We inspect assembled circuit boards on benches where people also work, and the camera is still moved by hand.
We need a bench-mounted six-axis collaborative robot arm that carries an inspection camera and a ring light.

1. Volume: 600 a year. Parts and assembly should cost no more than 9,000 euros each, without the control box.
2. Payload: 5 kg at 850 mm from the base axis, camera head included. Take its centre of mass as 125 mm beyond the tool face.
3. Every axis reaches 180°/s. The tool returns to a point within ±0.1 mm.
4. The base and the three wrist axes turn a full turn each way. The shoulder swings the arm from level to level. The elbow folds at least 140° each way from straight.
5. Mass below 23 kg with the camera head. The foot stays within a 190 mm circle.
6. Our benches have four M8 threads and two 8 mm dowels, all on a 132 mm circle.
7. Tool face to ISO 9409-1-50-4-M6, with an eight-pin M8 socket beside it (12 or 24 V, 0.6 A).
8. The head holds our camera (44 mm square, 48 mm long, C mount, four M4 on a 27 mm square) and our 160 mm ring light (four M4 at 32 × 48 mm).
9. Camera and light cables can be replaced without opening the arm.
10. Supply: our 48 V box, which gives 10 A, or 15 A for 4 s, and cuts the power at an emergency stop.
11. Without power, a standing, loaded arm sinks no more than 15 mm at 850 mm. Each axis can then be freed by hand with at most one cover removed.
12. The arm is protected to IP54. Contact forces stay within ISO/TS 15066.
13. A fitter can exchange any joint on site with hand tools.

# The design

I start with the arm level and stretched and the tool pointing outward, which is within 2% of the worst pose. I split the reach into an upper arm of 425 mm and a forearm of 392.25 mm, with 82.3 mm from the last wrist to the tool face. The payload then hangs 817.25 + 82.3 + 125 = 1,025 mm from the shoulder, which makes 5 × 9.81 × 1.025 = 50 Nm. I estimate 8.4 kg for the upper arm with its two joints, centred halfway along (17.5 Nm), and 5 kg for forearm and wrists at 0.76 m (37 Nm). The shoulder carries about 105 Nm and the elbow about 46 Nm. The first wrist axis has the payload at a lever of √(95² + 207²) = 228 mm, so 11 Nm, or 12.5 Nm with the last wrist.

**How many kinds of joint**

One joint size throughout would be cheapest to tool. But a large joint weighs about 3.7 kg and a small one 1.2 kg. Three large ones at the wrist would add 3 × 2.5 × 9.81 × 0.82 = 60 Nm, and the shoulder would need 165 Nm. A third size for the elbow would save some mass, but it brings another housing die, cap mould and board for 600 pieces a year. The cost aim settles it: two sizes, three joints of each.

Every joint has its output on its axis and a side port at right angles to it. A fork would support each link on both sides, but it needs a second bearing and its own castings. The crossed roller bearing in the gear is to take the tilting moment alone, so I set the links side by side: the upper arm 146 mm out from the base axis, the forearm 131.5 mm back, the last wrist axes 94.65 mm out again. The elbow then folds 160° each way. At the base the tilting moment is at least 105 Nm; the bearing's rating for it must still be checked with the gear's maker.

The gears are hollow strain wave units of 101:1, so 180°/s (30 rpm) needs 3,030 rpm at the motor. At 75% efficiency the large motor's 1.7 Nm gives 1.7 × 101 × 0.75 = 129 Nm. I rate the drive at 128 Nm and 150 Nm peak; the size 25 gear allows 140 Nm on average and 204 Nm repeatedly. The small drive is rated at 14 Nm, the average limit of its size 14 gear, and peaks at 28 Nm.

The stretched arm has an inertia of about 9 kg m². The base reaches full speed in roughly 0.2 s. The shoulder, with only 45 Nm to spare while lifting, takes about 0.6 s. Lifting at full speed draws 105 × 3.14 / 0.75 = 440 W, or 9.2 A, before the motor's own losses. Such a lift uses the box's short 15 A allowance, and the controller must keep the other axes slow at that moment.

**Housings, tubes and seams**

The housings are gravity die cast in A356 and hardened to T6, with walls near 3.8 mm on the large ones. At 1,800 of each size a year a steel die pays. High-pressure casting needs a dearer die, and its trapped gas blisters in the heat treatment. The side port and the room under the cap get 1° of draft, the deeper pockets 2°; bearing, gear and stator seats are machined.

The cap's rim slopes 15°. On the large joint it stands at 65 mm over the side port, whose ring reaches 60 mm, and at only 31 mm on the far side, where it opens up the board and set screws. Caps are moulded in PC-ABS.

The upper arm is a 90 × 2 mm tube of 6061-T6. The payload puts 40 Nm on its middle and bends it by 40,000 × 265 / (70,000 × 535,000) = 0.00028 rad, or 0.23 mm at the load. The forearm's 76 mm tube would give 0.39 mm here. Both tubes are bonded to their end pieces and clocked by cross pins, so neither link needs a long casting. At 250 Nm the upper bond, 25 mm long, sees about 1.6 MPa.

Joints go together by keyholes. Hexagon screws stand ready in their threads; the next part passes over the heads, twists 11° (large) or 15° (small) to its stop, and an open spanner tightens the screws through the seam. One odd screw position allows only one fit. The upper arm's collars use plain socket screws. At the turning seams a PTFE slide ring and a rubber ring with a lip then close the gap.

**Stopping without power**

A power-off plate brake on each motor would hold without any drop, but it costs more and is longer. I use a six-armed steel star on the motor shaft and a sprung 6 mm pin that a solenoid holds clear. The pin catches within about one pitch: 60° / 101 = 0.6° at the joint. From the shoulder alone that is 8.8 mm at 850 mm; the elbow, up to 518 mm from the tool face, can add 5.4 mm and the first wrist axis 1.3 mm.

A rigid catch at full speed would break the gear, so the star slips between two linings. A 200 N wave washer, two faces, 15.6 mm mean radius and a friction of 0.3 to 0.4 give 190 to 250 Nm at a large joint. That is above the 150 Nm drive peak and below the gear's momentary 369 Nm. A shim sets each joint's slip at a test. The solenoid's button stands beside the drive board, so a finger frees the axis once the cap is off.

**Cables inside and out**

Turns are limited, so I need no slip rings. Two supply wires and a twisted bus pair run through a tube, fixed to the output, in each hollow motor shaft and simply twist. The small tube's 8.5 mm bore passes their two-way plugs one after the other. Every joint has its own drive board. Force is judged from motor current; torque sensors would cost six more units per arm.

Camera and light cables run outside in a 20 mm sleeve, so they can be changed without opening a joint. The price is slack: loops behind the forearm, behind the upper arm and beside the foot. Axes that share a loop cannot reach their ends together.

**The camera head**

An adapter on the ISO face carries the cable clamp. Below it a windowed cage gives access to the camera's plugs, and a barrel holds camera and lens. A yoke with two guards protects the ring light. Turned, milled and laser-cut 6061 suits 600 a year. The head weighs an estimated 2.25 kg, which leaves 2.75 kg of payload.

**Assembly and service**

Each joint is built and slip-tested on the bench, first from the output end, then from the cap end. The arm grows from the base plate upward, with harnesses threaded as it goes, and caps, camera head and cable clamps come last. To exchange a joint, the fitter unplugs the harnesses, pushes back the seam rings, takes out the alignment screws and undoes the couplings on both sides of it.

**Check against the brief**

- Cost: not costed. Two joint sizes, die castings, bonded tubes, the pin brake and sensing by current serve it. The sum against 9,000 euros, with the shoulder's plate brake, must be made before release.
- Payload: met by calculation, 105 of 128 Nm at the shoulder and 12.5 of 14 Nm at the wrist.
- Reach: met. With the tool down, its axis reaches 918 mm; at 850 mm the head still has about 88 mm under it.
- Speed: not shown yet. 180°/s takes 3,030 rpm, and the motors' data name no speed; their windings must be chosen to give the torque at that speed on 48 V. Even then not all axes can do it at once with a full load.
- Repeatability: to be tested.
- Ranges: met one axis at a time, with other axes set first. At the ends the outer cables bend more tightly than they should for long, so daily work must stay well inside until the loops are lengthened or guided. Whether one axis at a time is enough must be asked of the buyer. There are no mechanical end stops, so the controller needs safety-rated axis limits; it must also keep the arm off the bench.
- Mass: met, 20.65 of 23 kg estimated, which leaves 2.35 kg for the shoulder's plate brake. Foot: met, 170.5 of 190 mm.
- Bench, tool face, socket, camera and light: met, with four M8 and two dowel holes on 132 mm, four M6 on 50 mm in a 63 mm spigot, eight pins good for 1.5 A, and four M4 holes each on 27 × 27 and 32 × 48 mm. The sleeve also needs a hole in the bench, 215 mm from the base axis, which the buyer hasn't agreed to yet.
- Outside cables: met, all three run outside the joints.
- Supply: met if the controller shares the current and keeps full-speed lifts with full load under 4 s.
- Sinking: missed in the worst pose. If shoulder, elbow and wrist all catch late, the arm drops about 15.5 mm, and the shoulder's linings, with only 190 − 105 = 85 Nm left to stop the fall, can slip another 8.8 × 105 / 85 = 11 mm; that is the price of the pin brake. Before release the shoulder needs a power-off plate brake after all, with a hand release under its cap. It must hold 105 / 101 = 1.04 Nm on the motor shaft, and more to stop a fall. Its torque, its coil's current and its fit are still to be worked out: between the housing's floor and the carrier there are only 18 mm, which it shares with the code disc. The model doesn't have it yet and still shows the pin brake there. The other pins then leave 5.4 + 1.3 = 6.7 mm; a test must show that their slip and the plate brake's closing time fit into the other 8 mm, and that the pins enter their gaps at full speed. Hand release: met on the five axes that keep the pin; the shoulder's is still to be designed with its plate brake. The output encoder knows only one turn, so a freed axis must not move more than half a turn.
- IP54: to be tested on the arm; the camera head is open. Contact forces: to be tested. At 180°/s they will be too high, because the stretched arm then carries ½ × 9 × 3.14² = 44 J and ISO/TS 15066 lets a body take only a few joules. So with anyone in reach the controller holds the arm to a monitored lower speed, set from measured forces before release, which lengthens each inspection; full speed needs a scanner that sees nobody near.
- Joint exchange: met with spanner and keys; the arm must then be zeroed again.

design.py (build123d, millimetres) builds the pieces and their assembly, and ends with product, the parts list, where each made piece names the folder of its shop programs. Its other words: bodies: what moves as one, the first standing still; joins: how the copies of a body hold; joints: a tree, each at 0 in the pose drawn; stops: copies that meet at the end of a range; couples: gears, screws, belts and cables; springs: their two ends; order: each copy with the way it comes from, and how far; show: about six seconds of the product at work; stands: false if it is held, hung or bolted down; mounted: what a wall, door or bench holds; yearly: how many are made in a year; spec: the ratings, loads, sizes and flows of such a product; drives: what moves each axis; tools: tool points with their payload; harnesses: wires and cables with their ends, holds and runs, cut to length. Part 1 of 3:

FILE: design.py
"""Six-axis collaborative arm, 5 kg at 850 mm, with a camera and ring light on its tool flange."""

import math
from functools import cache
from types import SimpleNamespace

from build123d import *


# ---------------------------------------------------------------- axes and pose
SHOULDER_HEIGHT = 107
UPPER_ARM = 425
FOREARM = 392.25
WRIST_OFFSET = 109.15  # axis 1 to axis 5, sideways
TOOL_REACH = 82.3  # axis 5 to the tool face
BASE_TURN, UPPER_LEAN, FOREARM_RISE, WRIST_RISE, WRIST_ROLL, TOOL_TURN = -10, 0.8, 17, 13.3, -3, -7

# ---------------------------------------------------------------- joint modules
# A module's Z is its axis, toward the cap; X is the axis of its side port.
LARGE = SimpleNamespace(
    name="Large", barrel=62, seam=60, port=76, face=-70, end=-61.5, arch=28, arch_foot=22, rim=48, top=85, crown=5, blend=4,
    wall=3.8, spigot=45, play=0.14, skirt=56.5, slide_r=57.9,
    bolt=4, bolt_r=51, bolt_length=12, flange=4, twist=11, lock_length=20,  # keyhole coupling, 10 x M4 in two groups
    bolt_at=[60, *range(105, 225, 30), *range(255, 405, 30)], tapped_at=[60, *range(15, 360, 30)],  # the screw at 60 lets it fit one way only
    gear=-60, gear_r=55, gear_length=34, hat=3, spline=10, spline_r=42.5, mesh_r=31.5, race_r=44,  # size 25
    gear_bolts=12, gear_bolt_r=51, gear_bolt_length=30, out_bolts=12, out_bolt_r=38.5, out_bolt_length=25, sunk=9.5,
    stator_r=38, gap_r=25.5, stack=26, winding=4, plate_r=45, seal=(30, 37, 4), nose_seal=(24, 32, 4), bearing=(25, 37, 7),
    cam_d=28, rotor_d=32, hub_d=24, shaft_bore=21, tube_d=19, tube_bore=16, bush_d=18, floor=25, post=18, cap_post=25, post_r=53, dowel=40,
    pin_r=43, pin_seat=10, wheel=2, clip=(23.9, 1.2), track_r=24, code_r=21, lead_d=16, lead_r=47, lead_bore=7, notch=10, pocket=36, plug_r=29,
    hollows=[(68, 124), (146, 168), (188, 226), (254, 292)], guard=46, grommet_r=49.5, eye=14, mouth=10, passage=10, grommet_turn=0, bundle=3.6,
    friction_r=18, pressure_ring=1, shim_d=35, wave=2.5, wave_free=4.2, wave_strip=0.65, wave_force=200, grease_r=24, stretch=0.95,
)
SMALL = SimpleNamespace(
    name="Small", barrel=40, seam=38, port=48.65, face=-46, end=-39, arch=20, arch_foot=14, rim=32, top=61, crown=4, blend=3,
    wall=3.4, spigot=26.5, play=0.06, skirt=35.2, slide_r=36.3,
    bolt=3, bolt_r=30.5, bolt_length=10, flange=3, twist=15, lock_length=16,  # keyhole coupling, 8 x M3 in two groups
    bolt_at=[*range(36, 144, 36), 152, *range(216, 360, 36)], tapped_at=None,  # the screw at 152 lets it fit one way only
    gear=-38.5, gear_r=35, gear_length=23.5, hat=2.5, spline=6, spline_r=25, mesh_r=18, race_r=26.5,  # size 14
    gear_bolts=8, gear_bolt_r=32, gear_bolt_length=22, out_bolts=8, out_bolt_r=22, out_bolt_length=20, sunk=3.5,
    stator_r=25, gap_r=15, stack=13, winding=3, plate_r=28.5, seal=(18, 24, 3), nose_seal=(14, 20, 3), bearing=(15, 24, 5),
    cam_d=17, rotor_d=20, hub_d=14, shaft_bore=11.5, tube_d=10.5, tube_bore=8.5, bush_d=10, floor=14, post=15, cap_post=15, post_r=32, dowel=35,
    pin_r=29.5, pin_seat=6, wheel=1.5, clip=(14.3, 1), track_r=17, code_r=13, lead_d=12, lead_r=32, lead_bore=4, notch=7, pocket=25, plug_r=20,
    hollows=[(73, 119), (193, 223), (257, 287)], guard=41, grommet_r=30, eye=10, mouth=7, passage=9, grommet_turn=180, bundle=2.4,
    friction_r=13, pressure_ring=0.6, shim_d=21, wave=1.2, wave_free=2.6, wave_strip=0.28, wave_force=55, grease_r=15, stretch=0.75,
)
RIM_SLOPE = 15
CAP_WALL, CAP_DRAFT, CAP_FACET, CAP_SEAT, BEAD = 2.2, 1, 14, 4.2, 2.1
GASKET, GASKET_GAP, CAP_PLAY = 3, 2, 0.7
LIP, SPIGOT_LENGTH, LOCK_DEPTH, GROOVE_DEPTH, GROOVE_WIDTH, LEAD_IN, PLAY = 1.2, 6, 4.2, 3.5, 3.05, 0.4, 0.04
CLOSE = 0.01  # play of the fits that centre the wave generator
CORE_DRAFT, STOCK, SPOT, PRESS, SLIDE_GAP, SEAL_GAP, SEAL_PRESS = 2, 1.2, 1.1, 0.02, 0.2, 1.2, 0.3
SEAL_INSET = 0.6  # the tip of the flat ring's lip lies this far inside the seam once the ring is stretched on
POST_AT, BRAKE_AT, LEADS_AT, READER_AT, SENSOR_AT, BRIDGE_AT = (60, 180, 300), 135, 240, 95, 45, 300
CARRIER, BOARD_GAP, BOARD, POST_FLATS = 3, 6, 1.6, 5
DOWEL, DOWEL_DEPTH, DOWEL_BESIDE, DOWEL_FLOAT = 3, 9, 7.5, 1
CARRIER_DOWEL, BOARD_DOWEL = (3.03, 3.05), (3.1, 3.15)  # the round hole and the slot's width
PIN_D, PIN_LENGTH, PIN_HEAD, PIN_HEAD_D, PIN_STROKE, PIN_PLAY = 6, 16, 2, 8, 3, 0.06
PIN_BORE, PIN_HOLLOW, PIN_GUIDE, PIN_POCKET, PIN_SUNK, WHEEL_LIFT = 3.8, 9, 16, 17, 1, 2.5
SPRING_D, SPRING_WIRE, SPRING_COILS, SPRING_FREE = 3.4, 0.3, 20, 18.5  # 0.7 N with the pin up, 1.1 N with it down
SPRING_FITTED = PIN_POCKET + PIN_SUNK + WHEEL_LIFT - PIN_LENGTH + PIN_HOLLOW
SOLENOID_D, SOLENOID_LENGTH, SOLENOID_THREAD, PLUNGER_D = 13, 20, (6, 0.75), 3
PRELOAD, WAVE_WIDTH, BRAKE_TEETH, LINING, SHIM, KEYWAY, KEYWAY_DEPTH = 0.7, 3.5, 6, 0.5, 0.2, 3, 1
READER, READER_HEIGHT, READER_SUNK, READER_PITCH, LINE_PITCH, DISC_RIM, DISC = (10, 16, 2), 3.2, 1, 11, 0.1508, 3.5, 0.6
HEAT_PAD, HEAT_PAD_HEIGHT, HEAT_PAD_SUNK, HEAT_PAD_GAP = (12, 16, 2), 7.5, 0.5, 3
LEAD_FLANGE, LEAD_SUNK, LEAD_WALL, LEAD_DRAFT, GATE_FLAT = 1.5, 0.5, 1.15, 0.5, 0.7
GROMMET_BORES, BUS_BORE = {"supply": -1.5, "bus": 2.2}, 2
SET_SCREW, DISC_SCREW_AT, RING_SCREW_AT, CODE_RING = 3, 180, 205, 3.2
POWER, BUS, PHASES, COIL = ["+48V", "GND"], ["BUS_A", "BUS_B"], ["U", "V", "W"], ["+48V_BRAKE", "BRAKE"]
FUSED = "+48V_OUT"  # behind the fuse that feeds the wrist from a large board, or the tool from a small one
ENCODER_PINS, TOOL_PINS = ["+3V3", "GND", "ENC_A", "ENC_B", "ENC_Z"], ["AI0", "AI1", "DI1", "DI0", "TOOL_POWER", "DO1", "DO0", "GND"]
COUNTERBORE = {3: 6, 4: 7.5}
CLEARANCE = {2: 2.4, 3: 3.4, 4: 4.5, 6: 6.6}
PITCH = {2: 0.4, 3: 0.5, 4: 0.7, 6: 1, 8: 1.25}

for m in (LARGE, SMALL):
    m.nose = m.face - SPIGOT_LENGTH
    m.front_bearing = m.gear - m.bearing[2]
    m.seal_floor = m.front_bearing - PRELOAD - m.nose_seal[2]
    m.shoulder = m.gear + m.gear_length
    m.ring = m.gear + m.spline + 1  # front of the output bearing's outer ring
    m.stack_from = m.shoulder + 2.5 + m.winding
    m.stack_to = m.stack_from + m.stack
    m.rear = m.stack_to + m.winding + 1  # rear wall of the motor room
    m.rear_bearing = m.floor - 1.5 - m.bearing[2]
    m.inner_ring_r = round(m.bearing[0] / 2 + 0.16 * (m.bearing[1] - m.bearing[0]), 2)
    m.recess = m.end + 1.7 - m.face - LIP  # takes the whole slide ring, to let a spanner at the coupling
    m.seat_d = m.bearing[1] + PLAY / 2
    m.wheel_z = m.floor + WHEEL_LIFT
    m.pin_z = m.floor - PIN_SUNK  # mouth of the brake pin's guide
    m.wheel_r = m.pin_r - 2
    m.pressure_z = m.wheel_z + m.wheel + LINING
    m.clip_z = m.pressure_z + m.pressure_ring + SHIM + m.wave
    m.carrier = m.floor + m.post
    m.board = m.carrier + CARRIER + BOARD_GAP
    m.disc_top = m.carrier + READER_SUNK - READER_HEIGHT - 0.7
    m.disc_r = m.track_r + DISC_RIM
    m.lead_seat = m.lead_d + 1.5
    m.hub = m.clip_z + 2 * m.clip[1]  # the shoulder that the code disc stops on
    m.tube_end = m.board - 2.5
    m.room = m.barrel - m.wall
    m.board_r = m.post_r + 3.9
    m.guard_r = m.wheel_r + 4.5
    m.tapped = m.bolt_length - m.flange + 0.5

# ---------------------------------------------------------------- base and links
BASE_D, BASE_RIM, BASE_EDGE, BASE_SLOPE, BASE_FLARE, BASE_NECK = 170, 7, 3, 10, 13, 59
BASE_PCD, BASE_HOLE, BASE_DOWEL, BASE_SPOT, BASE_SEAT = 132, 8.5, 8, 13.5, 7  # four M8 on a 132 circle, two 8 mm dowels
BASE_HEIGHT = SHOULDER_HEIGHT + LARGE.face
BASE_SCREW = 20
BENCH = BASE_SCREW - BASE_SEAT  # the bench's face lies this far above the ends of the base screws
BASE_FLOOR, BASE_RELIEF, BASE_RELIEF_R, BASE_CORNER = 6, 1.5, 54, 4
GLAND_Z, GLAND_X, GLAND_SLOT, GLAND_FLOOR = 19, 58, 28, 9.5
EARTH_R, EARTH_AT, EARTH_Z, EARTH_BOSS, EARTH_SPOT, LUG = 35, 90, 14, 11, 14, 0.8
UPPER_D, UPPER_WALL = 90, 2
COLLAR_BAND, COLLAR_ROUND, COLLAR_LENGTH, COLLAR_NECK, COLLAR_SEAT, COLLAR_FLOOR, COLLAR_POCKET = 12, 14, 29, 94, 13, 4, 8
COLLAR_AT = [a for a in range(15, 360, 30) if a % 180 != 45]
COLLAR_PIN, COLLAR_PIN_AT, COLLAR_PIN_Z = 16, -30, 7.5
COLLAR_GROOVES = (0, -90)  # one for each end of the arm
UPPER_TUBE = UPPER_ARM - 2 * (LARGE.port + COLLAR_FLOOR)
FORE_D, FORE_WALL, FORE_PLUG, FORE_LIP, ARM_RING = 76, 2, 22, 1.8, 7
RING_SEAT, RING_STRETCH, SPANNER_GAP, SPANNER_FLOOR, FORE_PIN = 37, 0.5, 4.6, 24.5, 6
WRIST_STEP = SMALL.port - SMALL.face  # 94.65, axis 4 to axis 6
UPPER_OFFSET = LARGE.port - LARGE.face
ELBOW_DROP = UPPER_OFFSET + LARGE.face - (WRIST_OFFSET - WRIST_STEP)
ELBOW_REACH, ELBOW_BAND, ELBOW_FLANGE, ELBOW_WALL = 68, 8, 12, 3.6
FORE_TUBE = FOREARM - ELBOW_REACH - SMALL.port - FORE_LIP - 2 * ARM_RING
FORE_BORE = FORE_D - 2 * FORE_WALL + 0.5  # bored ends
ELBOW_BORE = FORE_BORE - 8

# ---------------------------------------------------------------- tool flange, ISO 9409-1-50-4-M6
TOOL_LENGTH = TOOL_REACH + SMALL.face
TOOL_PCD, TOOL_SPIGOT, TOOL_STEP, TOOL_RECESS, TOOL_DOWEL, TOOL_THREAD = 50, 63, 6.5, 31.5, 6, 8.5
TOOL_FLOOR, TOOL_SPACER, TOOL_BOARD_D, TOOL_POST_R, TOOL_POST_AT = 13, 3, 50, 20.5, (45, 225)
TIE_X, TIE_PITCH, TIE_HOLE = -2, 7, 2.8
TOOL_PLUGS = {"J1": ("EH", (-21, -4), POWER), "J3": ("ZH", (-20.5, 5), BUS), "J2": ("SH", (8.5, 0), TOOL_PINS)}  # all face the socket
SOCKET_Z, SOCKET_R, SOCKET_AT = 19, 37, -45
TOOL_SEAM, SEAM_WIDTH, SEAM_DEPTH = 26.2, 0.8, 0.4

# ---------------------------------------------------------------- inspection head; its Z runs back toward the wrist
ADAPTER, ADAPTER_BAND, ADAPTER_NECK, ADAPTER_PILOT, ADAPTER_BORE = 12, 5, 68, 2, 16
CAGE_D, CAGE_BORE, CAGE_TOP, CAGE_LENGTH, CAGE_WINDOW, CAGE_PLUG = 70, 62, 16, 58, 38, 14
CAGE_RIM_D, CAGE_RIM = 75, 13
CAGE_PLAY = 0.14
BARREL_D, BARREL_BORE, BARREL_LENGTH, BARREL_FOOT, BULKHEAD, BULKHEAD_AT = 77, 66, 123, 11, 5, 66
LENS_WINDOW, LENS_ROOM, CAMERA_PITCH, CAMERA_HOLE, LIGHT_PITCH, DRIVER_HOLE = 10, 47, 27, 4.5, (32, 48), 7.5
YOKE_LENGTH, YOKE_WIDTH, YOKE, YOKE_WINDOW, YOKE_WINDOW_AT = 175, 66, 5, (38, 30), 60
LIGHT_D, LIGHT_HUB, LIGHT_HUB_D, LIGHT_HEIGHT, LIGHT_RIBS, LIGHT_PLUG_R = 160, 10, 100, 44, 72, 61
GUARD_HEIGHT, GUARD, GUARD_WINDOW, GUARD_PITCH, GUARD_THREAD = 67, 6, (38, 34), 26, 8
CLAMP_WIDTH, CLAMP_WALL, CLAMP_GAP, CLAMP_EAR, CLAMP_BOLT_R = 10, 5, 1, 7, 43.5
STALK, STALK_WIDTH, BLOCK, BLOCK_PITCH = 78, 10, (28, 20, 24), 7
SLIT, SLIT_AT = (1.5, 2, 13), (3, 19)  # ways of the ties in the block's cheeks
BLOCK_TIE, BLOCK_TIE_WIDTH, BLOCK_TIE_AT = 1, 2.5, 16
HEAD_CLAMP_TURN = -110  # the block stands 25 degrees from the tool socket, 7 clear of an M8 plug
STRAP_Z, SLEEVE_BORE, CLIP, CLIP_POST = BENCH + BASE_HEIGHT + 11.3, 20, 1.2, 6
SLEEVE_R, STRAP_TIE_AT = SLEEVE_BORE / 2 + 0.5, 10
CABINET_R, CABINET_AT, CABINET_SUNK = 215, 10, 5  # where the sleeve goes down through the bench, clear of the upper arm's sweep
CLAMP_AT = ((123, -40), (290, -8))  # along the forearm from axis 3, and turned about it


# ---------------------------------------------------------------- features
FLIP = Rot(180, 0, 0)


def tan(degrees):
    return math.tan(math.radians(degrees))


def polar(r, degrees, z=0.0):
    return Vector(r * math.cos(math.radians(degrees)), r * math.sin(math.radians(degrees)), z)


def spread(count, start=None):
    """Evenly spaced angles, by default half a step off X."""
    return [(180 / count if start is None else start) + 360 * k / count for k in range(count)]


def broken(*corners):
    """A closed (r, z) profile; a corner's third number is its chamfer."""
    points = []
    for k, (r, z, *size) in enumerate(corners):
        for other in (corners[k - 1], corners[(k + 1) % len(corners)]) if size else ():
            share = size[0] / math.dist((r, z), other[:2])
            points.append((r + (other[0] - r) * share, z + (other[1] - z) * share))
        if not size:
            points.append((r, z))
    return points


def turned(profile):
    """The solid of an (r, z) profile, revolved about Z."""
    with BuildPart(mode=Mode.PRIVATE) as part:
        with BuildSketch(Plane.XZ):
            with BuildLine():
                Polyline(*profile, close=True)
            make_face()
        revolve(axis=Axis.Z)
    return part.part


def ring(inner, outer, low, high):
    return turned([(inner, low), (outer, low), (outer, high), (inner, high)])


def holes(d, depth, places):
    """Holes that run down the Z of each place."""
    hole = Solid.make_cylinder(d / 2, depth, Plane.XY.offset(-depth))
    return [hole.moved(place if isinstance(place, Location) else Location(place)) for place in places]


def drilled_depth(d, depth):
    return depth + 2 * PITCH[d]


def tapped(d, depth, places):
    """Blind threads with the core hole and drill point beyond them."""
    core, floor = (d - PITCH[d]) / 2, -drilled_depth(d, depth)
    hole = turned([(0, 0), (d / 2, 0), (d / 2, -depth), (core, -depth), (core, floor), (0, floor - core * tan(20))])
    return [hole.moved(place if isinstance(place, Location) else Location(place)) for place in places]


def countersunk(d, hole_d, depth, places):
    """Holes for ISO 10642 heads whose top lies at each place."""
    head = 1.12 * d
    hole = turned([(0, 1), (head + 1, 1), (hole_d / 2, hole_d / 2 - head), (hole_d / 2, -depth), (0, -depth)])
    return [hole.moved(place if isinstance(place, Location) else Location(place)) for place in places]


def radial(r, degrees, z):
    """A place on a cylinder, with Z pointing outward."""
    return Plane(polar(r, degrees, z), x_dir=(0, 0, 1), z_dir=polar(1, degrees)).location


def port_place(m):
    return radial(m.port, 0, 0)


def lock_place(m, outer=None):
    return radial((outer or m.seam) - 0.2, 0, -LOCK_DEPTH)


def mouth_holes(m, place, angles=None, outer=None):
    """The threads of a coupling's female side: the screw ring and the radial alignment screw."""
    return [*tapped(m.bolt, m.tapped, [place * Pos(polar(m.bolt_r, a)) for a in angles or m.bolt_at]),
            *countersunk(3, 3, m.seam - m.spigot + 1, [place * lock_place(m, outer)])]


def mouth_bore(m):
    return turned([(0, 0), (m.spigot + LEAD_IN, 0), (m.spigot, -LEAD_IN), (m.spigot, -SPIGOT_LENGTH - 1), (0, -SPIGOT_LENGTH - 1)])


def keyhole_d(m):
    return 2 * m.bolt + 1


def keyholes(m, z):
    """Heads and washers pass the round ends; a twist brings the shanks to the ends of the slots."""
    with BuildPart(mode=Mode.PRIVATE) as part:
        with BuildSketch(Plane.XY.offset(z)):
            for a in m.bolt_at:
                with BuildLine(mode=Mode.PRIVATE):
                    arc = CenterArc((0, 0), m.bolt_r, a, m.twist)
                SlotArc(arc, CLEARANCE[m.bolt])
                with Locations(polar(m.bolt_r, a + m.twist)):
                    Circle(keyhole_d(m) / 2)
        extrude(amount=m.flange)
    return part.part


def guide_grooves(m, z, angles=(0,)):
    """Notches in a spigot for the tip of the alignment screw."""
    with BuildPart(mode=Mode.PRIVATE) as notch:
        with BuildSketch(Plane((m.spigot, 0, z - SPIGOT_LENGTH))):
            RectangleRounded(14, GROOVE_WIDTH, 1.25)
        extrude(amount=GROOVE_DEPTH)
    return [notch.part.rotate(Axis.Z, a) for a in angles]


def rim_plane(m, lift=0.0):
    return Plane((0, 0, m.rim + lift), x_dir=(1, 0, tan(RIM_SLOPE)), z_dir=(-tan(RIM_SLOPE), 0, 1))


def slanted(m, rows):
    """A solid through (radius, height over the rim) rows that lie parallel to the rim and look round along Z."""
    with BuildPart(mode=Mode.PRIVATE) as part:
        for r, lift in rows:
            with BuildSketch(rim_plane(m, lift)):
                Ellipse(r * math.hypot(1, tan(RIM_SLOPE)), r)
        loft(ruled=True)
    return part.part


# ---------------------------------------------------------------- housing
@cache
def housing_skin(name, stock=0.0):
    """Barrel and side port, blended into each other; the barrel steps in to the seam under an arch on each flank."""
    m = LARGE if name == "Large" else SMALL
    port = turned([(0, stock), (m.seam - stock * tan(1), stock), (m.seam + m.port * tan(1), -m.port), (0, -m.port)]).moved(port_place(m))
    with BuildPart(mode=Mode.PRIVATE) as part:
        add(turned([(0, m.end - 10), (m.barrel, m.end - 10), (m.barrel, m.top), (0, m.top)]).rotate(Axis.Z, 180))
        add(port)
        fillet(part.edges().filter_by(GeomType.BSPLINE), m.blend)
        add(turned([(m.seam + 0.5, m.end - 2), (m.barrel + 3, m.end + 10), (m.port + 10, m.end + 10), (m.port + 10, m.end - 2)]).split(Plane.YZ.offset(m.barrel / 2), Keep.BOTTOM), mode=Mode.SUBTRACT)
        for side in (1, -1):
            split(bisect_by=Plane((0, side * m.arch_foot, m.end), z_dir=(0, -side * m.arch, m.barrel - m.arch_foot)), keep=Keep.TOP)
        add(turned([(0, m.end - 2), (m.seam + 0.2, m.end - 2), (m.seam + 0.2, 0), (0, 0)]))
        split(bisect_by=rim_plane(m, stock), keep=Keep.BOTTOM)
        split(bisect_by=Plane.XY.offset(m.end - stock), keep=Keep.TOP)
    return part.part


def gear_bore(m):
    """From the output end: recess for the slide ring, gear seat, seal plate, stator seat, rear bearing."""
    recess, outer = m.slide_r + SLIDE_GAP, m.seat_d / 2
    seat = m.rear_bearing + m.bearing[2]
    return broken((0, m.end), (recess, m.end), (recess, m.end + m.recess), (m.gear_r, m.end + m.recess, LEAD_IN), (m.gear_r, m.shoulder),
                  (m.plate_r, m.shoulder), (m.plate_r, m.shoulder + 1.5), (m.stator_r, m.shoulder + 1.5, LEAD_IN), (m.stator_r, m.stack_to),
                  (m.stator_r - 1, m.stack_to), (m.stator_r - 1, m.rear), (outer, m.rear, LEAD_IN), (outer, seat),
                  (outer - 1.5, seat), (outer - 1.5, m.floor + 2), (0, m.floor + 2))


def rear_core(m):
    """The room under the cap, the hollows round the stator, and the guard between brake wheel and wires."""
    floor, top = m.floor + SPOT, m.rim + m.barrel * tan(RIM_SLOPE) + 6
    foot = m.room - (m.rim - floor) * tan(1)
    inner, outer, deep = m.stator_r + 4, foot - 1.8, floor - m.shoulder - 3 * m.bolt - 2
    with BuildPart(mode=Mode.PRIVATE) as part:
        add(turned([(0, floor), (foot, floor), (foot + (top - floor) * tan(1), top), (0, top)]))
        fillet(part.edges().sort_by(Axis.Z)[0], 1.5)
        middle, width = (inner + outer) / 2, outer - inner
        for first, last in m.hollows:
            end = math.degrees(width / 2 / middle)
            narrow = width / 2 - deep * tan(CORE_DRAFT)
            with BuildSketch(Plane.XZ.rotated((0, 0, first + end))):
                Polygon((middle - narrow, floor - deep), (middle + narrow, floor - deep), (outer, floor), (inner, floor), align=None)
            revolve(axis=Axis.Z, revolution_arc=last - first - 2 * end)
            with Locations(polar(middle, first + end, floor - deep / 2), polar(middle, last - end, floor - deep / 2)):
                Cone(narrow + 0.05, width / 2 + 0.05, deep)
        with BuildSketch(Plane.XZ.rotated((0, 0, -m.guard))):
            crest = m.carrier - 1.5
            Polygon((m.guard_r - 3.4, floor - 1), (m.guard_r, floor - 1), (m.guard_r - 0.35, crest), (m.guard_r - 3.05, crest), align=None)
            fillet(vertices().group_by(Axis.Y)[-1], 1.3)
        revolve(axis=Axis.Z, revolution_arc=2 * m.guard, mode=Mode.SUBTRACT)
    return part.part


def port_core(m):
    """The pocket in the side port, which opens behind the guard into the room under the cap."""
    step = m.shoulder + 3 * m.bolt + 1
    mouth = m.spigot - STOCK + 0.2
    with BuildPart(mode=Mode.PRIVATE) as part:
        add(turned([(0, 6), (mouth + 6 * tan(CORE_DRAFT), 6), (mouth - (m.port - m.pocket) * tan(CORE_DRAFT), m.pocket - m.port), (0, m.pocket - m.port)]).moved(port_place(m)))
        add(turned([(0, m.end), (m.gear_r + 3.2, m.end), (m.gear_r + 3.2, step - 3), (m.guard_r + 0.3, step + 2), (m.guard_r + 0.3, m.top), (0, m.top)]).rotate(Axis.Z, 180), mode=Mode.SUBTRACT)
    return part.part


def lead_hole(m, z=0.0):
    return polar(m.stator_r + m.lead_d / 2 - 2, LEADS_AT, z)


def dowels(m, z=0.0):
    """Two dowels, each beside a standoff, locate carrier and board on the housing: the one by the angle sensor in a round hole, the other in a slot."""
    return [polar(m.post_r, a - math.degrees(DOWEL_BESIDE / m.post_r), z) for a in POST_AT[:2]]


def dowel_slot(m):
    """The slot's place; its X points at the round hole, so that it takes up any error of pitch."""
    hole, slot = dowels(m)
    return Plane(slot, x_dir=hole - slot, z_dir=(0, 0, 1)).location


def pin_spot(m):
    return max(PIN_HEAD_D, m.pin_seat + 1) + 1


def pin_pocket(m):
    r = m.pin_seat / 2
    return broken((0, 3), (pin_spot(m) / 2, 3), (pin_spot(m) / 2, 0), (r, 0, 0.3), (r, -PIN_GUIDE), (r - 0.1, -PIN_GUIDE), (r - 0.1, -PIN_POCKET), (0, -PIN_POCKET))


def housing(m):
    with BuildPart() as part:
        add(housing_skin(m.name))
        add(rear_core(m), mode=Mode.SUBTRACT)
        add(port_core(m), mode=Mode.SUBTRACT)
        add(turned(gear_bore(m)), mode=Mode.SUBTRACT)
        add(mouth_bore(m).moved(port_place(m)), mode=Mode.SUBTRACT)
        add(mouth_holes(m, port_place(m), m.tapped_at), mode=Mode.SUBTRACT)
        add(tapped(m.bolt, 2 * m.bolt + 0.5, [Pos(polar(m.gear_bolt_r, a, m.shoulder)) * Rot(180, 0, 0) for a in spread(m.gear_bolts, 0)]), mode=Mode.SUBTRACT)
        # spot faces, threads of the standoffs, dowel holes, pocket of the brake pin, way for the motor leads
        add(holes(2 * m.friction_r + 2, 3, [(0, 0, m.floor + 3)]), mode=Mode.SUBTRACT)
        add(holes(6.4, 3, [polar(m.post_r, a, m.floor + 3) for a in POST_AT]), mode=Mode.SUBTRACT)
        add(tapped(3, 7, [polar(m.post_r, a, m.floor) for a in POST_AT]), mode=Mode.SUBTRACT)
        add(holes(DOWEL, DOWEL_DEPTH + 3.6, dowels(m, m.floor + 3)), mode=Mode.SUBTRACT)
        add(turned(pin_pocket(m)).moved(Pos(polar(m.pin_r, BRAKE_AT, m.pin_z))), mode=Mode.SUBTRACT)
        add(holes(m.lead_d, m.floor + 2 - m.stack_to, [lead_hole(m, m.floor + 3)]), mode=Mode.SUBTRACT)
        add(holes(m.lead_seat, 3 + LEAD_SUNK, [lead_hole(m, m.floor + 3)]), mode=Mode.SUBTRACT)
    return part.part


def lead_guard_bore(m):
    r, height = m.lead_bore / 2, LEAD_SUNK + m.post + CARRIER
    return turned([(0, 0), (r + 0.8, 0), (r + height * tan(LEAD_DRAFT), 0.6), (r, height), (0, height)])


def lead_guard(m):
    """A chimney that takes the motor leads past the brake wheel. Its flange shuts their hole in the housing; the carrier's notch clocks it and holds it down by two ribs."""
    r, height = m.lead_bore / 2 + LEAD_WALL, LEAD_SUNK + m.post + CARRIER
    with BuildPart() as part:
        with BuildSketch():
            with Locations((lead_hole(m).length - m.lead_r, 0)):
                Circle(m.lead_seat / 2 - 0.1)
                Rectangle(m.lead_seat - 2 * GATE_FLAT, m.lead_seat, mode=Mode.INTERSECT)  # flats keep the gate's vestige off the seat
        extrude(amount=LEAD_FLANGE)
        add(turned([(0, 0), (r + height * tan(LEAD_DRAFT), 0), (r, height - 0.5), (r - 0.5, height), (0, height)]))
        with BuildSketch():
            Rectangle(1.4, m.notch + 3.4)
        extrude(amount=LEAD_SUNK + m.post - 0.1, taper=LEAD_DRAFT)
        add(lead_guard_bore(m), mode=Mode.SUBTRACT)
    return part.part


# ---------------------------------------------------------------- cap and seals
def cap_form(m, inset):
    """The cap's outside, or with an inset its inside: a drafted drum whose top falls away on both flanks."""
    low, top = m.rim - m.barrel * tan(RIM_SLOPE) - 8, m.top - inset
    with BuildPart(mode=Mode.PRIVATE) as part:
        add(turned([(0, low), (m.barrel - inset + 0.1, low), (m.barrel - inset + 0.1 - (top - low) * tan(CAP_DRAFT), top), (0, top)]))
        if not inset:
            fillet(part.edges().filter_by(GeomType.CIRCLE).sort_by(Axis.Z)[-1], m.crown)
        for side in (1, -1):
            split(bisect_by=Plane((0, side * (m.barrel - 3 * m.crown), top), z_dir=(0, side * tan(CAP_FACET), 1)), keep=Keep.BOTTOM)
        if inset:  # inside, the round runs on under the flanks
            fillet(part.faces().filter_by(GeomType.CONE)[0].edges().filter_by(lambda e: e.bounding_box().min.Z > m.rim), m.crown - inset)
    return part.part


def cap_outside(m):
    with BuildPart(mode=Mode.PRIVATE) as part:
        add(cap_form(m, 0))
        split(bisect_by=rim_plane(m, 0), keep=Keep.TOP)
        add(slanted(m, [(m.barrel + BEAD, -1.5), (m.barrel + BEAD - 0.1, 2.6), (m.barrel + BEAD - 0.9, 3.9), (m.barrel - 1.2, 4.6)]))
        with Locations(*[polar(m.post_r, a, m.top - CAP_SEAT / 2 + 0.5) for a in POST_AT]):
            Cone(3.1, 3.6, CAP_SEAT + 1, mode=Mode.SUBTRACT)
    return part.part


def cap_inside(m):
    with BuildPart(mode=Mode.PRIVATE) as part:
        add(cap_form(m, CAP_WALL))
        with BuildSketch(Plane.XY.offset(m.top - CAP_SEAT - CAP_WALL)):
            with PolarLocations(m.post_r + 5, 3, POST_AT[0]):
                SlotCenterToCenter(10, 9.6)
        extrude(amount=CAP_SEAT + CAP_WALL, taper=-4, mode=Mode.SUBTRACT)
        add(slanted(m, [(m.barrel + CAP_PLAY + 0.15, -3), (m.barrel + CAP_PLAY, GASKET_GAP)]))
        add(holes(CLEARANCE[3], CAP_WALL + 1, [polar(m.post_r, a, m.top - CAP_SEAT) for a in POST_AT]))
    return part.part


def cap(m):
    with BuildPart() as part:
        add(cap_outside(m))
        add(cap_inside(m), mode=Mode.SUBTRACT)
    return part.part


def gasket(m):
    stretch = math.hypot(1, tan(RIM_SLOPE))
    with BuildPart() as part:
        with BuildSketch():
            Ellipse((m.barrel - 0.1) * stretch, m.barrel - 0.1)
            Ellipse((m.barrel - 3.3) * stretch, m.barrel - 3.3, mode=Mode.SUBTRACT)
        extrude(amount=GASKET)
    return part.part


def slide_ring_profile(m):
    return broken((m.skirt + 0.05, m.face + LIP), (m.slide_r, m.face + LIP), (m.slide_r, m.end + 1.5, 0.3), (m.skirt + 0.05, m.end + 1.5))


def flat_ring_profile(m):
    """As moulded, with the flash on the body's shoulder. The ring is stretched over the slide ring, and this carries its greased lip out onto
    the housing's machined end face. The lip, a wedge that draws straight out of the mould, bends outward against that face."""
    bore, root, tip, lip = m.slide_r - m.stretch, m.end - SEAL_GAP, m.end + SEAL_PRESS, m.seam - SEAL_INSET - m.stretch
    return broken((bore, m.face + LIP), (m.seam, m.face + LIP, 0.3), (m.seam, root), (lip + 0.1, root), (lip, tip), (lip - 0.4, tip), (lip - 0.9, root), (bore, root))


def arm_ring_profile():
    bore = RING_SEAT - RING_STRETCH
    return broken((bore, 0), (FORE_D / 2, 0, 0.3), (FORE_D / 2, ARM_RING, 0.3), (bore, ARM_RING))


# ---------------------------------------------------------------- output side
def output_flange_profile(m):
    """The pilot of the circular spline and the seats of bearing and seal are bored in one chucking."""
    fit, outer, seal = m.spigot - m.play / 2, (m.bearing[1] + CLOSE) / 2, m.nose_seal[1] / 2
    floor, tube = m.front_bearing - PRELOAD, m.bush_d / 2
    return broken((tube, m.nose), (fit, m.nose, LEAD_IN), (fit, m.face), (m.seam, m.face), (m.seam, m.face + LIP), (m.skirt, m.face + LIP), (m.skirt, m.face + m.flange, 0.3),
                  (m.spigot, m.face + m.flange), (m.spigot, m.gear + 1.5), (m.spline_r, m.gear + 1.5, LEAD_IN), (m.spline_r, m.gear),
                  (outer, m.gear, LEAD_IN), (outer, floor), (seal, floor, 0.3), (seal, m.seal_floor), (tube, m.seal_floor))


def output_flange(m):
    with BuildPart() as part:
        add(turned(output_flange_profile(m)))
        add(keyholes(m, m.face), mode=Mode.SUBTRACT)
        add(guide_grooves(m, m.face), mode=Mode.SUBTRACT)
        add(holes(CLEARANCE[m.bolt], 20, [polar(m.out_bolt_r, a, m.gear) for a in spread(m.out_bolts)]), mode=Mode.SUBTRACT)
        add(holes(COUNTERBORE[m.bolt], m.sunk, [polar(m.out_bolt_r, a, m.nose + m.sunk) for a in spread(m.out_bolts)]), mode=Mode.SUBTRACT)
        add(holes(3, 20, [(m.grease_r, 0, m.gear)]), mode=Mode.SUBTRACT)  # M3 grease hole
        add(holes(COUNTERBORE[3], m.sunk, [(m.grease_r, 0, m.nose + m.sunk)]), mode=Mode.SUBTRACT)
    return part.part


def cable_tube_profile(m):
    """Both ends are turned: the seat in the output flange, and the journal of bush and code ring. The two-way plugs of supply and bus pass its bore one after the other."""
    r, bore, fit, journal = m.tube_d / 2, m.tube_bore / 2, (m.bush_d - PLAY) / 2, (m.bush_d - PLAY / 2) / 2
    return broken((bore, m.nose, 0.3), (fit, m.nose, 0.2), (fit, m.seal_floor), (r, m.seal_floor), (r, m.carrier - 2), (journal, m.carrier - 2), (journal, m.tube_end, 0.2), (bore, m.tube_end, 0.3))


# ---------------------------------------------------------------- strain wave unit (bought)
def raceway(m, gap):
    """The vee in which the crossed rollers run, rising along Z."""
    middle, r = (m.ring + m.shoulder - m.hat) / 2, m.race_r + gap
    return [(r, middle - 2.5), (r + 2.5, middle), (r, middle + 2.5)]


def gear_holes(m):
    return holes(CLEARANCE[m.bolt], m.gear_length, [polar(m.gear_bolt_r, a, m.shoulder) for a in spread(m.gear_bolts, 0)])


def roller_outer_ring(m):
    back, r = m.shoulder - m.hat, m.gear_r - PLAY / 2
    with BuildPart() as part:
        add(turned(broken((m.race_r + 0.05, m.ring), *raceway(m, 0.05), (m.race_r + 0.05, back), (r, back), (r, m.ring, 0.3))))
        add(gear_holes(m), mode=Mode.SUBTRACT)
    return part.part


def roller_inner_ring(m):
    front, back = m.gear + m.spline, m.shoulder - m.hat - 0.5
    with BuildPart() as part:
        add(turned([(m.race_r, front), *raceway(m, 0), (m.race_r, back), (m.mesh_r + 1, back), (m.mesh_r + 1, front)]))
        add(holes(m.bolt, 2.5 * m.bolt, [polar(m.out_bolt_r, a, front + 2.5 * m.bolt) for a in spread(m.out_bolts)]), mode=Mode.SUBTRACT)
    return part.part


def circular_spline(m):
    with BuildPart() as part:
        add(ring(m.mesh_r + 0.05, m.spline_r - CLOSE / 2, m.gear, m.gear + m.spline))
        add(holes(CLEARANCE[m.bolt], m.spline, [polar(m.out_bolt_r, a, m.gear + m.spline) for a in spread(m.out_bolts)]), mode=Mode.SUBTRACT)
    return part.part


def flexspline(m):
    r, back, outer = m.mesh_r, m.shoulder - m.hat, m.gear_r - PLAY / 2
    with BuildPart() as part:
        add(turned(broken((r - 0.7, m.gear + 0.6), (r, m.gear + 0.6), (r, back + 0.7), (m.race_r + 0.3, back + 0.7), (m.race_r + 0.3, back), (outer, back),
                          (outer, m.shoulder, 0.3), (m.race_r - 0.5, m.shoulder), (m.race_r - 0.5, back + 1.4), (r - 0.7, back + 1.4))))
        add(gear_holes(m), mode=Mode.SUBTRACT)
    return part.part


def cam_seat_end(m):
    return m.gear + 2 * m.spline


def cam_flat(m):
    return m.bearing[0] / 2 + 0.3


def wave_generator(m):
    front, back, r = m.gear + 0.6, m.gear + m.spline, m.mesh_r - 0.75
    with BuildPart() as part:
        add(turned([(0, front), (r - 4, front), (r - 4, front + 1), (r - 1, front + 1), (r - 1, front), (r, front), (r, back), (r - 1, back), (r - 1, back - 1),
                    (r - 4, back - 1), (r - 4, back), (m.cam_d / 2 + 2.5, back), (m.cam_d / 2 + 2.5, cam_seat_end(m)), (0, cam_seat_end(m))]))
        with BuildSketch(Plane.XY.offset(m.gear)):
            Circle(m.cam_d / 2)
            with Locations((cam_flat(m) + 0.03 + 5, 0)):
                Rectangle(10, 30, mode=Mode.SUBTRACT)
        extrude(amount=m.gear_length, mode=Mode.SUBTRACT)
    return part.part


# ---------------------------------------------------------------- motor
def ground_seats(m):
    """Radius and ends of the front seal's land, the front journal, the wave generator's seat, the rear seal's land and the rear journal."""
    journal = m.bearing[0] / 2 + 0.003  # k5
    return [(m.nose_seal[0] / 2, m.seal_floor + 0.6, m.front_bearing - 0.5), (journal, m.front_bearing, m.gear), ((m.cam_d + PRESS) / 2, m.gear, cam_seat_end(m)),
            (m.seal[0] / 2, cam_seat_end(m), m.shoulder + 3), (journal, m.rear_bearing, m.rear_bearing + m.bearing[2] + 0.1)]


def motor_shaft_profile(m):
    (nose, front, _), (journal, *_), (cam, *_), (land, *_), _ = ground_seats(m)
    bore, seat, collar, tail = m.shaft_bore / 2, (m.rotor_d - PLAY) / 2, m.stack_to + 0.5, (m.bearing[0] - PLAY) / 2
    groove, past = m.clip_z + m.clip[1], m.rear_bearing + m.bearing[2]
    return broken((bore, front, 0.3), (nose, front, LEAD_IN), (nose, m.front_bearing - 0.5), (journal, m.front_bearing), (journal, m.gear), (cam, m.gear, 0.3), (cam, cam_seat_end(m)),
                  (land, cam_seat_end(m), 0.3 * (land - cam)), (land, m.shoulder + 3), (seat, m.shoulder + 3, LEAD_IN), (seat, collar),
                  (seat + 1.5, collar), (seat + 1.5, collar + 2), (m.inner_ring_r - 0.1, collar + 2), (m.inner_ring_r - 0.1, m.rear_bearing),
                  (journal, m.rear_bearing), (journal, past), (tail, past + 0.1), (tail, m.clip_z - 0.1), (m.clip[0] / 2, m.clip_z - 0.1),
                  (m.clip[0] / 2, groove), (tail, groove), (tail, m.hub), (m.hub_d / 2 - 0.01, m.hub), (m.hub_d / 2 - 0.01, m.disc_top, LEAD_IN), (bore, m.disc_top, 0.3))


def motor_shaft(m):
    with BuildPart() as part:
        add(turned(motor_shaft_profile(m)))
        with BuildSketch(Plane.XY.offset(m.gear)):  # the flat that drives the wave generator
            with Locations((cam_flat(m) + 5, 0)):
                Rectangle(10, 30)
        extrude(amount=cam_seat_end(m) - m.gear, mode=Mode.SUBTRACT)
        with BuildSketch(Plane.XZ.offset(KEYWAY_DEPTH - m.bearing[0] / 2)):  # the keyway of the brake's pressure ring
            SlotCenterPoint((0, m.disc_top), (0, m.pressure_z - LINING), KEYWAY)
        extrude(amount=-KEYWAY_DEPTH, mode=Mode.SUBTRACT)
    return part.part


def stator(m):
    with BuildPart() as part:
        add(ring(m.gap_r + 0.25, m.stator_r - PLAY / 2, m.stack_from, m.stack_to))
        with BuildSketch(Plane.XY.offset(m.stack_from - m.winding)):  # eighteen coils
            with PolarLocations((m.gap_r + m.stator_r - 0.8) / 2, 18):
                RectangleRounded(m.stator_r - m.gap_r - 2.4, 0.32 * m.gap_r, 1)
        extrude(amount=m.stack + 2 * m.winding)
    return part.part


def rotor(m):
    with BuildPart() as part:
        with BuildSketch(Plane.XY.offset(m.stack_from - 0.5)):  # sixteen magnets
            Circle(m.gap_r - 0.25)
            Circle(m.rotor_d / 2, mode=Mode.SUBTRACT)
            with PolarLocations(m.gap_r, 16):
                Rectangle(4, 0.8, mode=Mode.SUBTRACT)
        extrude(amount=m.stack + 1)
    return part.part


def seal_plate_profile(m):
    shaft, outer, width = m.seal
    front = m.shoulder - width
    return broken((outer / 2, front, LEAD_IN), (outer / 2 + 2.5, front, 0.3), (outer / 2 + 2.5, m.shoulder + 0.15), (m.plate_r - m.play / 2, m.shoulder + 0.15),
                  (m.plate_r - m.play / 2, m.shoulder + 1.5, 0.3), (shaft / 2 + 0.5, m.shoulder + 1.5), (shaft / 2 + 0.5, m.shoulder), (outer / 2, m.shoulder))


def shaft_seal(shaft, seat, width):
    inner, outer = shaft / 2, seat / 2
    return turned([(inner, -width), (inner + 0.8, -width), (inner + 1.2, -1), (outer - 0.9, -1), (outer - 0.9, -width), (outer, -width), (outer, 0), (inner + 0.5, 0), (inner, 0.8 - width)])


def bearing_inner(m):
    return turned(broken((m.bearing[0] / 2, 0, 0.3), (m.inner_ring_r, 0), (m.inner_ring_r, m.bearing[2]), (m.bearing[0] / 2, m.bearing[2], 0.3)))


def bearing_outer(m):
    return turned(broken((m.inner_ring_r + 0.1, 0), (m.bearing[1] / 2, 0, 0.3), (m.bearing[1] / 2, m.bearing[2], 0.3), (m.inner_ring_r + 0.1, m.bearing[2])))


# ---------------------------------------------------------------- brake
def friction_ring_profile(m):
    bore, foot, face = m.bearing[0] / 2, m.rear_bearing + m.bearing[2], m.wheel_z - LINING
    return broken((bore, foot), (m.inner_ring_r - 0.1, foot), (m.inner_ring_r - 0.1, face - 1.3), (m.friction_r, face - 1.3), (m.friction_r, face), (bore, face))


def brake_lining(m):
    return ring(m.bearing[0] / 2 + 0.5, m.friction_r, 0, LINING)


def pressure_ring(m):
    """It carries the upper lining; its tab slides in the shaft's keyway, so that only the linings slip."""
    with BuildPart() as part:
        with BuildSketch():
            Circle(m.friction_r)
            Circle(m.bearing[0] / 2 + 0.1, mode=Mode.SUBTRACT)
            with Locations((0, m.bearing[0] / 2)):
                Rectangle(KEYWAY - 0.3, 2 * (KEYWAY_DEPTH - 0.2))
        extrude(amount=m.pressure_ring)
    return part.part


def brake_shim(m):
    return ring(m.bearing[0] / 2 + 0.05, m.shim_d / 2, 0, SHIM)


def brake_wheel(m):
    """A star that slips between two dry linings (mu 0.3 to 0.4) when the pin stops it: at 190 to 250 Nm (large) or 36 to 47 Nm (small) at the joint,
    over the drive's peak and under the gear's momentary peak. Each joint's slip is tested, and set by a shim of 0.1 to 0.5 under the wave washer."""
    with BuildPart() as part:
        with BuildSketch():
            Circle(m.wheel_r)
            with PolarLocations(1.14 * m.wheel_r, BRAKE_TEETH, BRAKE_AT):
                Circle(0.5 * m.wheel_r, mode=Mode.SUBTRACT)
            Circle(m.bearing[0] / 2 + 0.1, mode=Mode.SUBTRACT)
        extrude(amount=m.wheel)
    return part.part


def wave_washer(m):
    inner, height = m.bearing[0] / 2 + 0.2, m.wave + 0.15
    pitch = (height - m.wave_strip) / 2
    with BuildPart() as part:
        for k in range(3):
            add(ring(inner, inner + WAVE_WIDTH, -k * pitch - m.wave_strip, -k * pitch))
        for k in range(2):
            with BuildSketch(Plane.XY.offset(-k * pitch)):
                with PolarLocations(inner + WAVE_WIDTH / 2, 3, 60 * k):
                    Rectangle(WAVE_WIDTH - 0.2, m.wave_strip)
            extrude(amount=-pitch)
    return part.part


def preload_spring(m):
    return ring(m.nose_seal[1] / 2 + 0.3, m.bearing[1] / 2 - 0.3, -PRELOAD, 0.1)  # the room that its waves take


def circlip(m):
    with BuildPart() as part:
        with BuildSketch():
            Circle(m.bearing[0] / 2 + 2.5)
            Circle(m.clip[0] / 2, mode=Mode.SUBTRACT)
            with Locations((m.bearing[0] / 2, 0)):
                Rectangle(8, 2, mode=Mode.SUBTRACT)
        extrude(amount=m.clip[1])
    return part.part


def brake_pin_profile():
    stem = (PIN_D - PIN_PLAY) / 2
    return broken((0, -PIN_LENGTH), (stem, -PIN_LENGTH, 0.3), (stem, 0), (PIN_HEAD_D / 2, 0), (PIN_HEAD_D / 2, PIN_HEAD, 0.3), (0, PIN_HEAD))


def make_brake_pin():
    with BuildPart() as part:
        add(turned(brake_pin_profile()))
        add(holes(PIN_BORE, PIN_HOLLOW, [(0, 0, PIN_HOLLOW - PIN_LENGTH)]), mode=Mode.SUBTRACT)  # guides the spring
    return part.part


def make_pin_bush():
    r = (LARGE.pin_seat + PRESS) / 2
    return turned(broken((PIN_D / 2, -PIN_GUIDE), (r, -PIN_GUIDE, 0.5), (r, 0), (PIN_D / 2, 0, 0.5)))


def make_brake_spring():
    return ring(SPRING_D / 2 - SPRING_WIRE, SPRING_D / 2, 0, SPRING_FITTED)


def make_solenoid():
    bore, nose = PLUNGER_D / 2 + 0.05, SOLENOID_THREAD[0] / 2
    return turned(broken((bore, -CARRIER), (nose, -CARRIER), (nose, 0), (SOLENOID_D / 2, 0), (SOLENOID_D / 2, SOLENOID_LENGTH, 0.5), (bore, SOLENOID_LENGTH)))


def plunger(m):
    """Rod, stop collar under the coil, release button over it. The rod only bears on the pin's head, so it can't bind the pin.
    The plunger seats, with no air gap, when that head is 1 mm under the star and still 0.5 mm off its guide."""
    r, collar = PLUNGER_D / 2, m.carrier - m.wheel_z - PIN_HEAD
    button = collar + CARRIER + SOLENOID_LENGTH + PIN_STROKE
    return turned([(0, 0), (r - 0.4, 0), (r, 0.4), (r, collar - 1), (2.3, collar - 1), (2.3, collar), (r, collar), (r, button), (2.5, button), (2.5, button + 1.5), (0, button + 1.5)])


# ---------------------------------------------------------------- encoders, carrier and board
def hub_screws(m):
    """The set screws of code disc and code ring; their key passes over the low side of the rim."""
    return [radial(m.hub_d / 2 - 0.01 + SET_SCREW, DISC_SCREW_AT, (m.hub + m.disc_top) / 2), radial(m.bush_d / 2 - 0.01 + SET_SCREW, RING_SCREW_AT, m.tube_end - CODE_RING / 2)]


def encoder_disc(m):
    """Its track lies under the middle of the read head, well inside the rim."""
    bore = m.hub_d / 2
    with BuildPart() as part:
        add(turned([(bore, m.hub), (bore + 3.5, m.hub), (bore + 3.5, m.disc_top - DISC), (m.disc_r, m.disc_top - DISC), (m.disc_r, m.disc_top), (bore, m.disc_top)]))
        add(holes(2, SET_SCREW + 2, [hub_screws(m)[0] * Pos(0, 0, 1)]), mode=Mode.SUBTRACT)
    return part.part


def reader_place(m):
    return Rot(0, 0, READER_AT) * Pos(m.track_r, 0, READER_SUNK)


def reader_screws(m):
    return [(reader_place(m) * Pos(2, side * READER_PITCH / 2, CARRIER - READER_SUNK)).position for side in (1, -1)]

def make_encoder_reader():
    with BuildPart() as part:
        with BuildSketch():
            RectangleRounded(*READER)
            with Locations((2, READER_PITCH / 2), (2, -READER_PITCH / 2)):
                Circle(1, mode=Mode.SUBTRACT)
        extrude(amount=-READER_HEIGHT)
    return part.part


def magnet_ring(m):
    """Its inner rim stops on the cable tube's end, which sets the sensor's gap."""
    bore, top, low = m.bush_d / 2, m.tube_end, m.tube_end - CODE_RING
    with BuildPart() as part:
        add(turned(broken((bore, low, 0.3), (m.code_r, low), (m.code_r, top), (bore + 1, top), (bore + 1, top + 0.7), (m.tube_bore / 2, top + 0.7, 0.3), (m.tube_bore / 2, top), (bore, top))))
        add(holes(2, m.code_r + SET_SCREW + 1, [hub_screws(m)[1] * Pos(0, 0, m.code_r)]), mode=Mode.SUBTRACT)
    return part.part


def board_plugs(m):
    """Family, place, turn and nets of the plugs: supply and bus from the cable tube (J1, J6) and, in parallel, from the side port (J2, J7),
    motor, encoder, brake, and the fused supply of the wrist or the tool (J8). Under the small cap the supply's two plugs lie flat."""
    def upright(family, r, degrees, nets):
        return family, polar(r, degrees), degrees + 90, nets

    signals = {"J6": upright("ZH", m.plug_r - 3, 166, BUS), "J4": upright("GH", m.plug_r + 1, READER_AT, ENCODER_PINS), "J5": upright("GH", m.pin_r - 17, BRAKE_AT, COIL)}
    if m is LARGE:
        return {"J1": upright("VH", 26, 194, POWER), "J2": upright("VH", m.plug_r, -10, POWER), "J7": upright("ZH", m.plug_r, 14, BUS),
                "J3": upright("VH", m.plug_r, LEADS_AT, PHASES), "J8": ("Nano-Fit", polar(18, 100), -90, [FUSED, "GND"]), **signals}
    return {"J1": ("flat Nano-Fit", polar(8.6, 194), 194, POWER), "J2": ("flat Nano-Fit", Vector(20.5, -4.9), 90, POWER), "J7": upright("ZH", 12.5, 0, BUS),
            "J3": upright("EH", m.plug_r, LEADS_AT, PHASES), "J8": ("EH", Vector(1, 11), 0, [FUSED, "GND"]), **signals}


def heat_pad_place(m):
    """In a pocket of the carrier; squeezed by 1 mm the pad bulges 0.7 mm toward the code ring."""
    return Rot(0, 0, BRIDGE_AT) * Pos(m.code_r + HEAT_PAD_GAP + HEAT_PAD[0] / 2, 0, CARRIER - HEAT_PAD_SUNK)


def make_heat_pad():
    with BuildPart() as part:
        with BuildSketch():
            RectangleRounded(*HEAT_PAD)
        extrude(amount=HEAT_PAD_HEIGHT)
    return part.part


def sensor_place(m):
    return Rot(0, 0, SENSOR_AT) * Pos(m.code_r - 2, 0, 0)


def make_angle_sensor():
    with BuildPart() as part:
        with BuildSketch():
            Rectangle(4.9, 3.9)
        extrude(amount=-1.75)
    return part.part


def notched_disc(m, radius, bore, dowel_fit, notches):
    """Outline of carrier and board: (angle, radius of the notch's centre, width) for each notch."""
    with BuildSketch(mode=Mode.PRIVATE) as sketch:
        Circle(radius)
        Circle(bore / 2, mode=Mode.SUBTRACT)
        for a, r, width in [(LEADS_AT, m.lead_r, m.notch), (READER_AT, m.pin_r + 2.5, 7), *notches]:
            with Locations(Rot(0, 0, a) * Pos(r + 15, 0)):
                SlotCenterToCenter(30, width, mode=Mode.SUBTRACT)
        with PolarLocations(m.post_r, 3, POST_AT[0]):
            Circle(CLEARANCE[3] / 2, mode=Mode.SUBTRACT)
        with Locations(dowels(m)[0]):
            Circle(dowel_fit[0] / 2, mode=Mode.SUBTRACT)
        with Locations(dowel_slot(m)):
            SlotCenterToCenter(DOWEL_FLOAT, dowel_fit[1], mode=Mode.SUBTRACT)
    return sketch.sketch


def pocket(place, size):
    with BuildSketch(Plane(place), mode=Mode.PRIVATE) as sketch:
        RectangleRounded(size[0] + 0.1, size[1] + 0.1, size[2])
    return sketch.sketch


def carrier_outline(m):
    """The plugs of the side port's wires pass its notch."""
    return notched_disc(m, m.board_r - 0.5, m.bush_d + 2, CARRIER_DOWEL, [(0, m.grommet_r, m.passage)])


def carrier(m):
    with BuildPart() as part:
        extrude(carrier_outline(m), amount=CARRIER)
        extrude(pocket(reader_place(m), READER), amount=-READER_SUNK, mode=Mode.SUBTRACT)
        extrude(pocket(heat_pad_place(m), HEAT_PAD), amount=HEAT_PAD_SUNK, mode=Mode.SUBTRACT)
        add(holes(SOLENOID_THREAD[0], CARRIER, [polar(m.pin_r, BRAKE_AT, CARRIER)]), mode=Mode.SUBTRACT)
        add(holes(CLEARANCE[2], CARRIER, reader_screws(m)), mode=Mode.SUBTRACT)
    return part.part


def tube_bush(m):
    bore, seat = m.bush_d / 2 + 0.08, m.bush_d / 2 + 1 + PRESS
    return turned(broken((bore, -1, LEAD_IN), (seat + 2, -1), (seat + 2, 0), (seat, 0), (seat, CARRIER), (bore, CARRIER)))


def grommet(m):
    """Slit from its rim to both bores, it is folded round the supply pair and the bus pair once their plugs have passed, and squeezed into the board from above:
    one in the notch over the side port, one in the eye, where it keeps the twisting wires off the cable tube's rim."""
    neck, lip = m.eye / 2 + 0.1, m.eye / 2 + 0.8
    with BuildPart() as part:
        add(turned(broken((0, -1.2), (lip, -1.2, 0.5), (lip, 0), (neck, 0), (neck, BOARD), (lip, BOARD), (lip, BOARD + 1.2, 0.5), (0, BOARD + 1.2))))
        for pair, d in (("supply", m.bundle), ("bus", BUS_BORE)):
            with Locations((0, GROMMET_BORES[pair])):
                Hole(d / 2)
    return part.part


def grommet_seats(m):
    return [Location(), Pos(m.grommet_r, 0) * Rot(0, 0, m.grommet_turn)]


def drive_board(m):
    """With the grommets out, the plugs of the tube's wires pass its eye, so it comes off with only the cap removed."""
    with BuildPart() as part:
        extrude(notched_disc(m, m.board_r, m.eye, BOARD_DOWEL, [(0, m.grommet_r, m.mouth), (BRAKE_AT, m.pin_r, SOLENOID_D + 2)]), amount=BOARD)
        add(holes(m.eye, BOARD, [(m.grommet_r, 0, BOARD)]), mode=Mode.SUBTRACT)
        for family, at, turn, _ in board_plugs(m).values():
            if family == "flat Nano-Fit":  # the two pegs of header 105313
                add(holes(1.7, BOARD, [Pos(at) * Rot(0, 0, turn) * Pos(7.18, y, BOARD) for y in (1.25, -1.25)]), mode=Mode.SUBTRACT)
    return part.part


def standoff(length, stud):
    with BuildPart() as part:
        with BuildSketch():
            RegularPolygon(POST_FLATS / 2, 6, major_radius=False)
        extrude(amount=length)
        add(holes(3, stud, [(0, 0, 0)]))
        add(holes(3, min(length - 1, 8), [(0, 0, length)]), mode=Mode.SUBTRACT)
    return part.part


# ---------------------------------------------------------------- base plate and links
BASE_MOUTH = Pos(0, 0, BASE_HEIGHT) * Rot(0, 0, 90)
EARTH = Rot(0, 0, EARTH_AT) * Pos(EARTH_R, 0, EARTH_Z)
BASE_BOLTS = [polar(BASE_PCD / 2, a, BASE_SEAT) for a in spread(4)]


def base_casting(stock=0.0):
    """A cup whose neck flares into a sloping flange. It stands on its outer ring; the floor shuts the arm from below."""
    rim, room, top = BASE_D / 2, LARGE.spigot - STOCK, BASE_HEIGHT + stock
    edge, root = (rim, BASE_RIM), (BASE_NECK + 25 * tan(1), BASE_RIM + (rim - BASE_NECK) * tan(BASE_SLOPE))
    corner = (room - (BASE_HEIGHT - BASE_FLOOR) * tan(CORE_DRAFT), BASE_FLOOR)
    with BuildPart(mode=Mode.PRIVATE) as part:
        with BuildSketch(Plane.XZ) as section:
            Polygon((0, BASE_RELIEF), (BASE_RELIEF_R - BASE_RELIEF, BASE_RELIEF), (BASE_RELIEF_R + stock, -stock), (rim + (BASE_RIM + stock) * tan(CORE_DRAFT), -stock), edge, root,
                    (BASE_NECK - stock * tan(1), top), (room + stock * tan(CORE_DRAFT), top), corner, (0, BASE_FLOOR), align=None)
            for at, radius in ((edge, BASE_EDGE), (root, BASE_FLARE), (corner, BASE_CORNER)):
                fillet(section.vertices().sort_by_distance(at)[0], radius)
        revolve(axis=Axis.Z)
        with BuildSketch(Plane(EARTH * Pos(0, 0, SPOT))):  # boss of the earth screw
            SlotCenterPoint((EARTH_BOSS / 2, 0), (0, 0), EARTH_BOSS)
        extrude(amount=BASE_FLOOR - EARTH_Z - SPOT - 1, taper=-CORE_DRAFT)
    return part.part


def gland_seat():
    with BuildSketch(Plane.XY.offset(GLAND_FLOOR), mode=Mode.PRIVATE) as sketch:
        with Locations((GLAND_X + 16, 0)):
            RectangleRounded(32, GLAND_SLOT, 4.5)
    return sketch.sketch


def make_base_plate():
    with BuildPart() as part:
        add(base_casting())
        add(mouth_bore(LARGE).moved(BASE_MOUTH), mode=Mode.SUBTRACT)
        add(mouth_holes(LARGE, BASE_MOUTH, outer=BASE_NECK), mode=Mode.SUBTRACT)
        add(holes(BASE_SPOT, BASE_HEIGHT, [Pos(p) * FLIP for p in BASE_BOLTS]), mode=Mode.SUBTRACT)
        add(holes(BASE_HOLE, BASE_SEAT, BASE_BOLTS), mode=Mode.SUBTRACT)
        for size, depth in ((BASE_DOWEL, BASE_SEAT - 0.5), (BASE_DOWEL - 0.2, BASE_SEAT)):  # blind, from below
            add(holes(size, depth, [Pos(polar(BASE_PCD / 2, a)) * FLIP for a in spread(2)]), mode=Mode.SUBTRACT)
        add(holes(EARTH_SPOT, 2 * SPOT, [EARTH * FLIP]), mode=Mode.SUBTRACT)
        add(tapped(4, 6.5, [EARTH]), mode=Mode.SUBTRACT)  # M4 of the earth screw, on a face left bare
        extrude(gland_seat(), amount=BASE_HEIGHT, mode=Mode.SUBTRACT)
        add(holes(12, 10, [radial(GLAND_X, 0, GLAND_Z)]), mode=Mode.SUBTRACT)
        add(holes(10.5, 18, [radial(GLAND_X, 0, GLAND_Z)]), mode=Mode.SUBTRACT)
    return part.part


def collar_profile():
    m, bore = LARGE, UPPER_D / 2 - UPPER_WALL
    return broken((bore, -SPIGOT_LENGTH, 0.5), (m.spigot - m.play / 2, -SPIGOT_LENGTH, LEAD_IN), (m.spigot - m.play / 2, 0), (m.seam, 0, 0.5), (m.seam, COLLAR_BAND),
                  (COLLAR_NECK / 2 + 1, COLLAR_LENGTH - 3), (COLLAR_NECK / 2, COLLAR_LENGTH),
                  (UPPER_D / 2 - 0.25, COLLAR_LENGTH, LEAD_IN), (UPPER_D / 2 - 0.25, COLLAR_FLOOR), (bore, COLLAR_FLOOR))


# Cross pins clock the bonded ends of both tubes, so that axes 2, 3 and 4 cure parallel
COLLAR_PIN_PLACE = radial(UPPER_D / 2 - UPPER_WALL + COLLAR_PIN, COLLAR_PIN_AT, COLLAR_PIN_Z)
UPPER_PINS = [radial(UPPER_D / 2, COLLAR_PIN_AT, COLLAR_PIN_Z - COLLAR_FLOOR), radial(UPPER_D / 2, COLLAR_GROOVES[1] - COLLAR_PIN_AT, UPPER_TUBE + COLLAR_FLOOR - COLLAR_PIN_Z)]
FORE_PINS = [radial(FORE_D / 2, 0, z) for z in (FORE_PLUG / 2, FORE_TUBE - FORE_PLUG / 2)]
FLANGE_PIN = radial(FORE_D / 2, 180, FORE_LIP + ARM_RING + FORE_PLUG / 2)
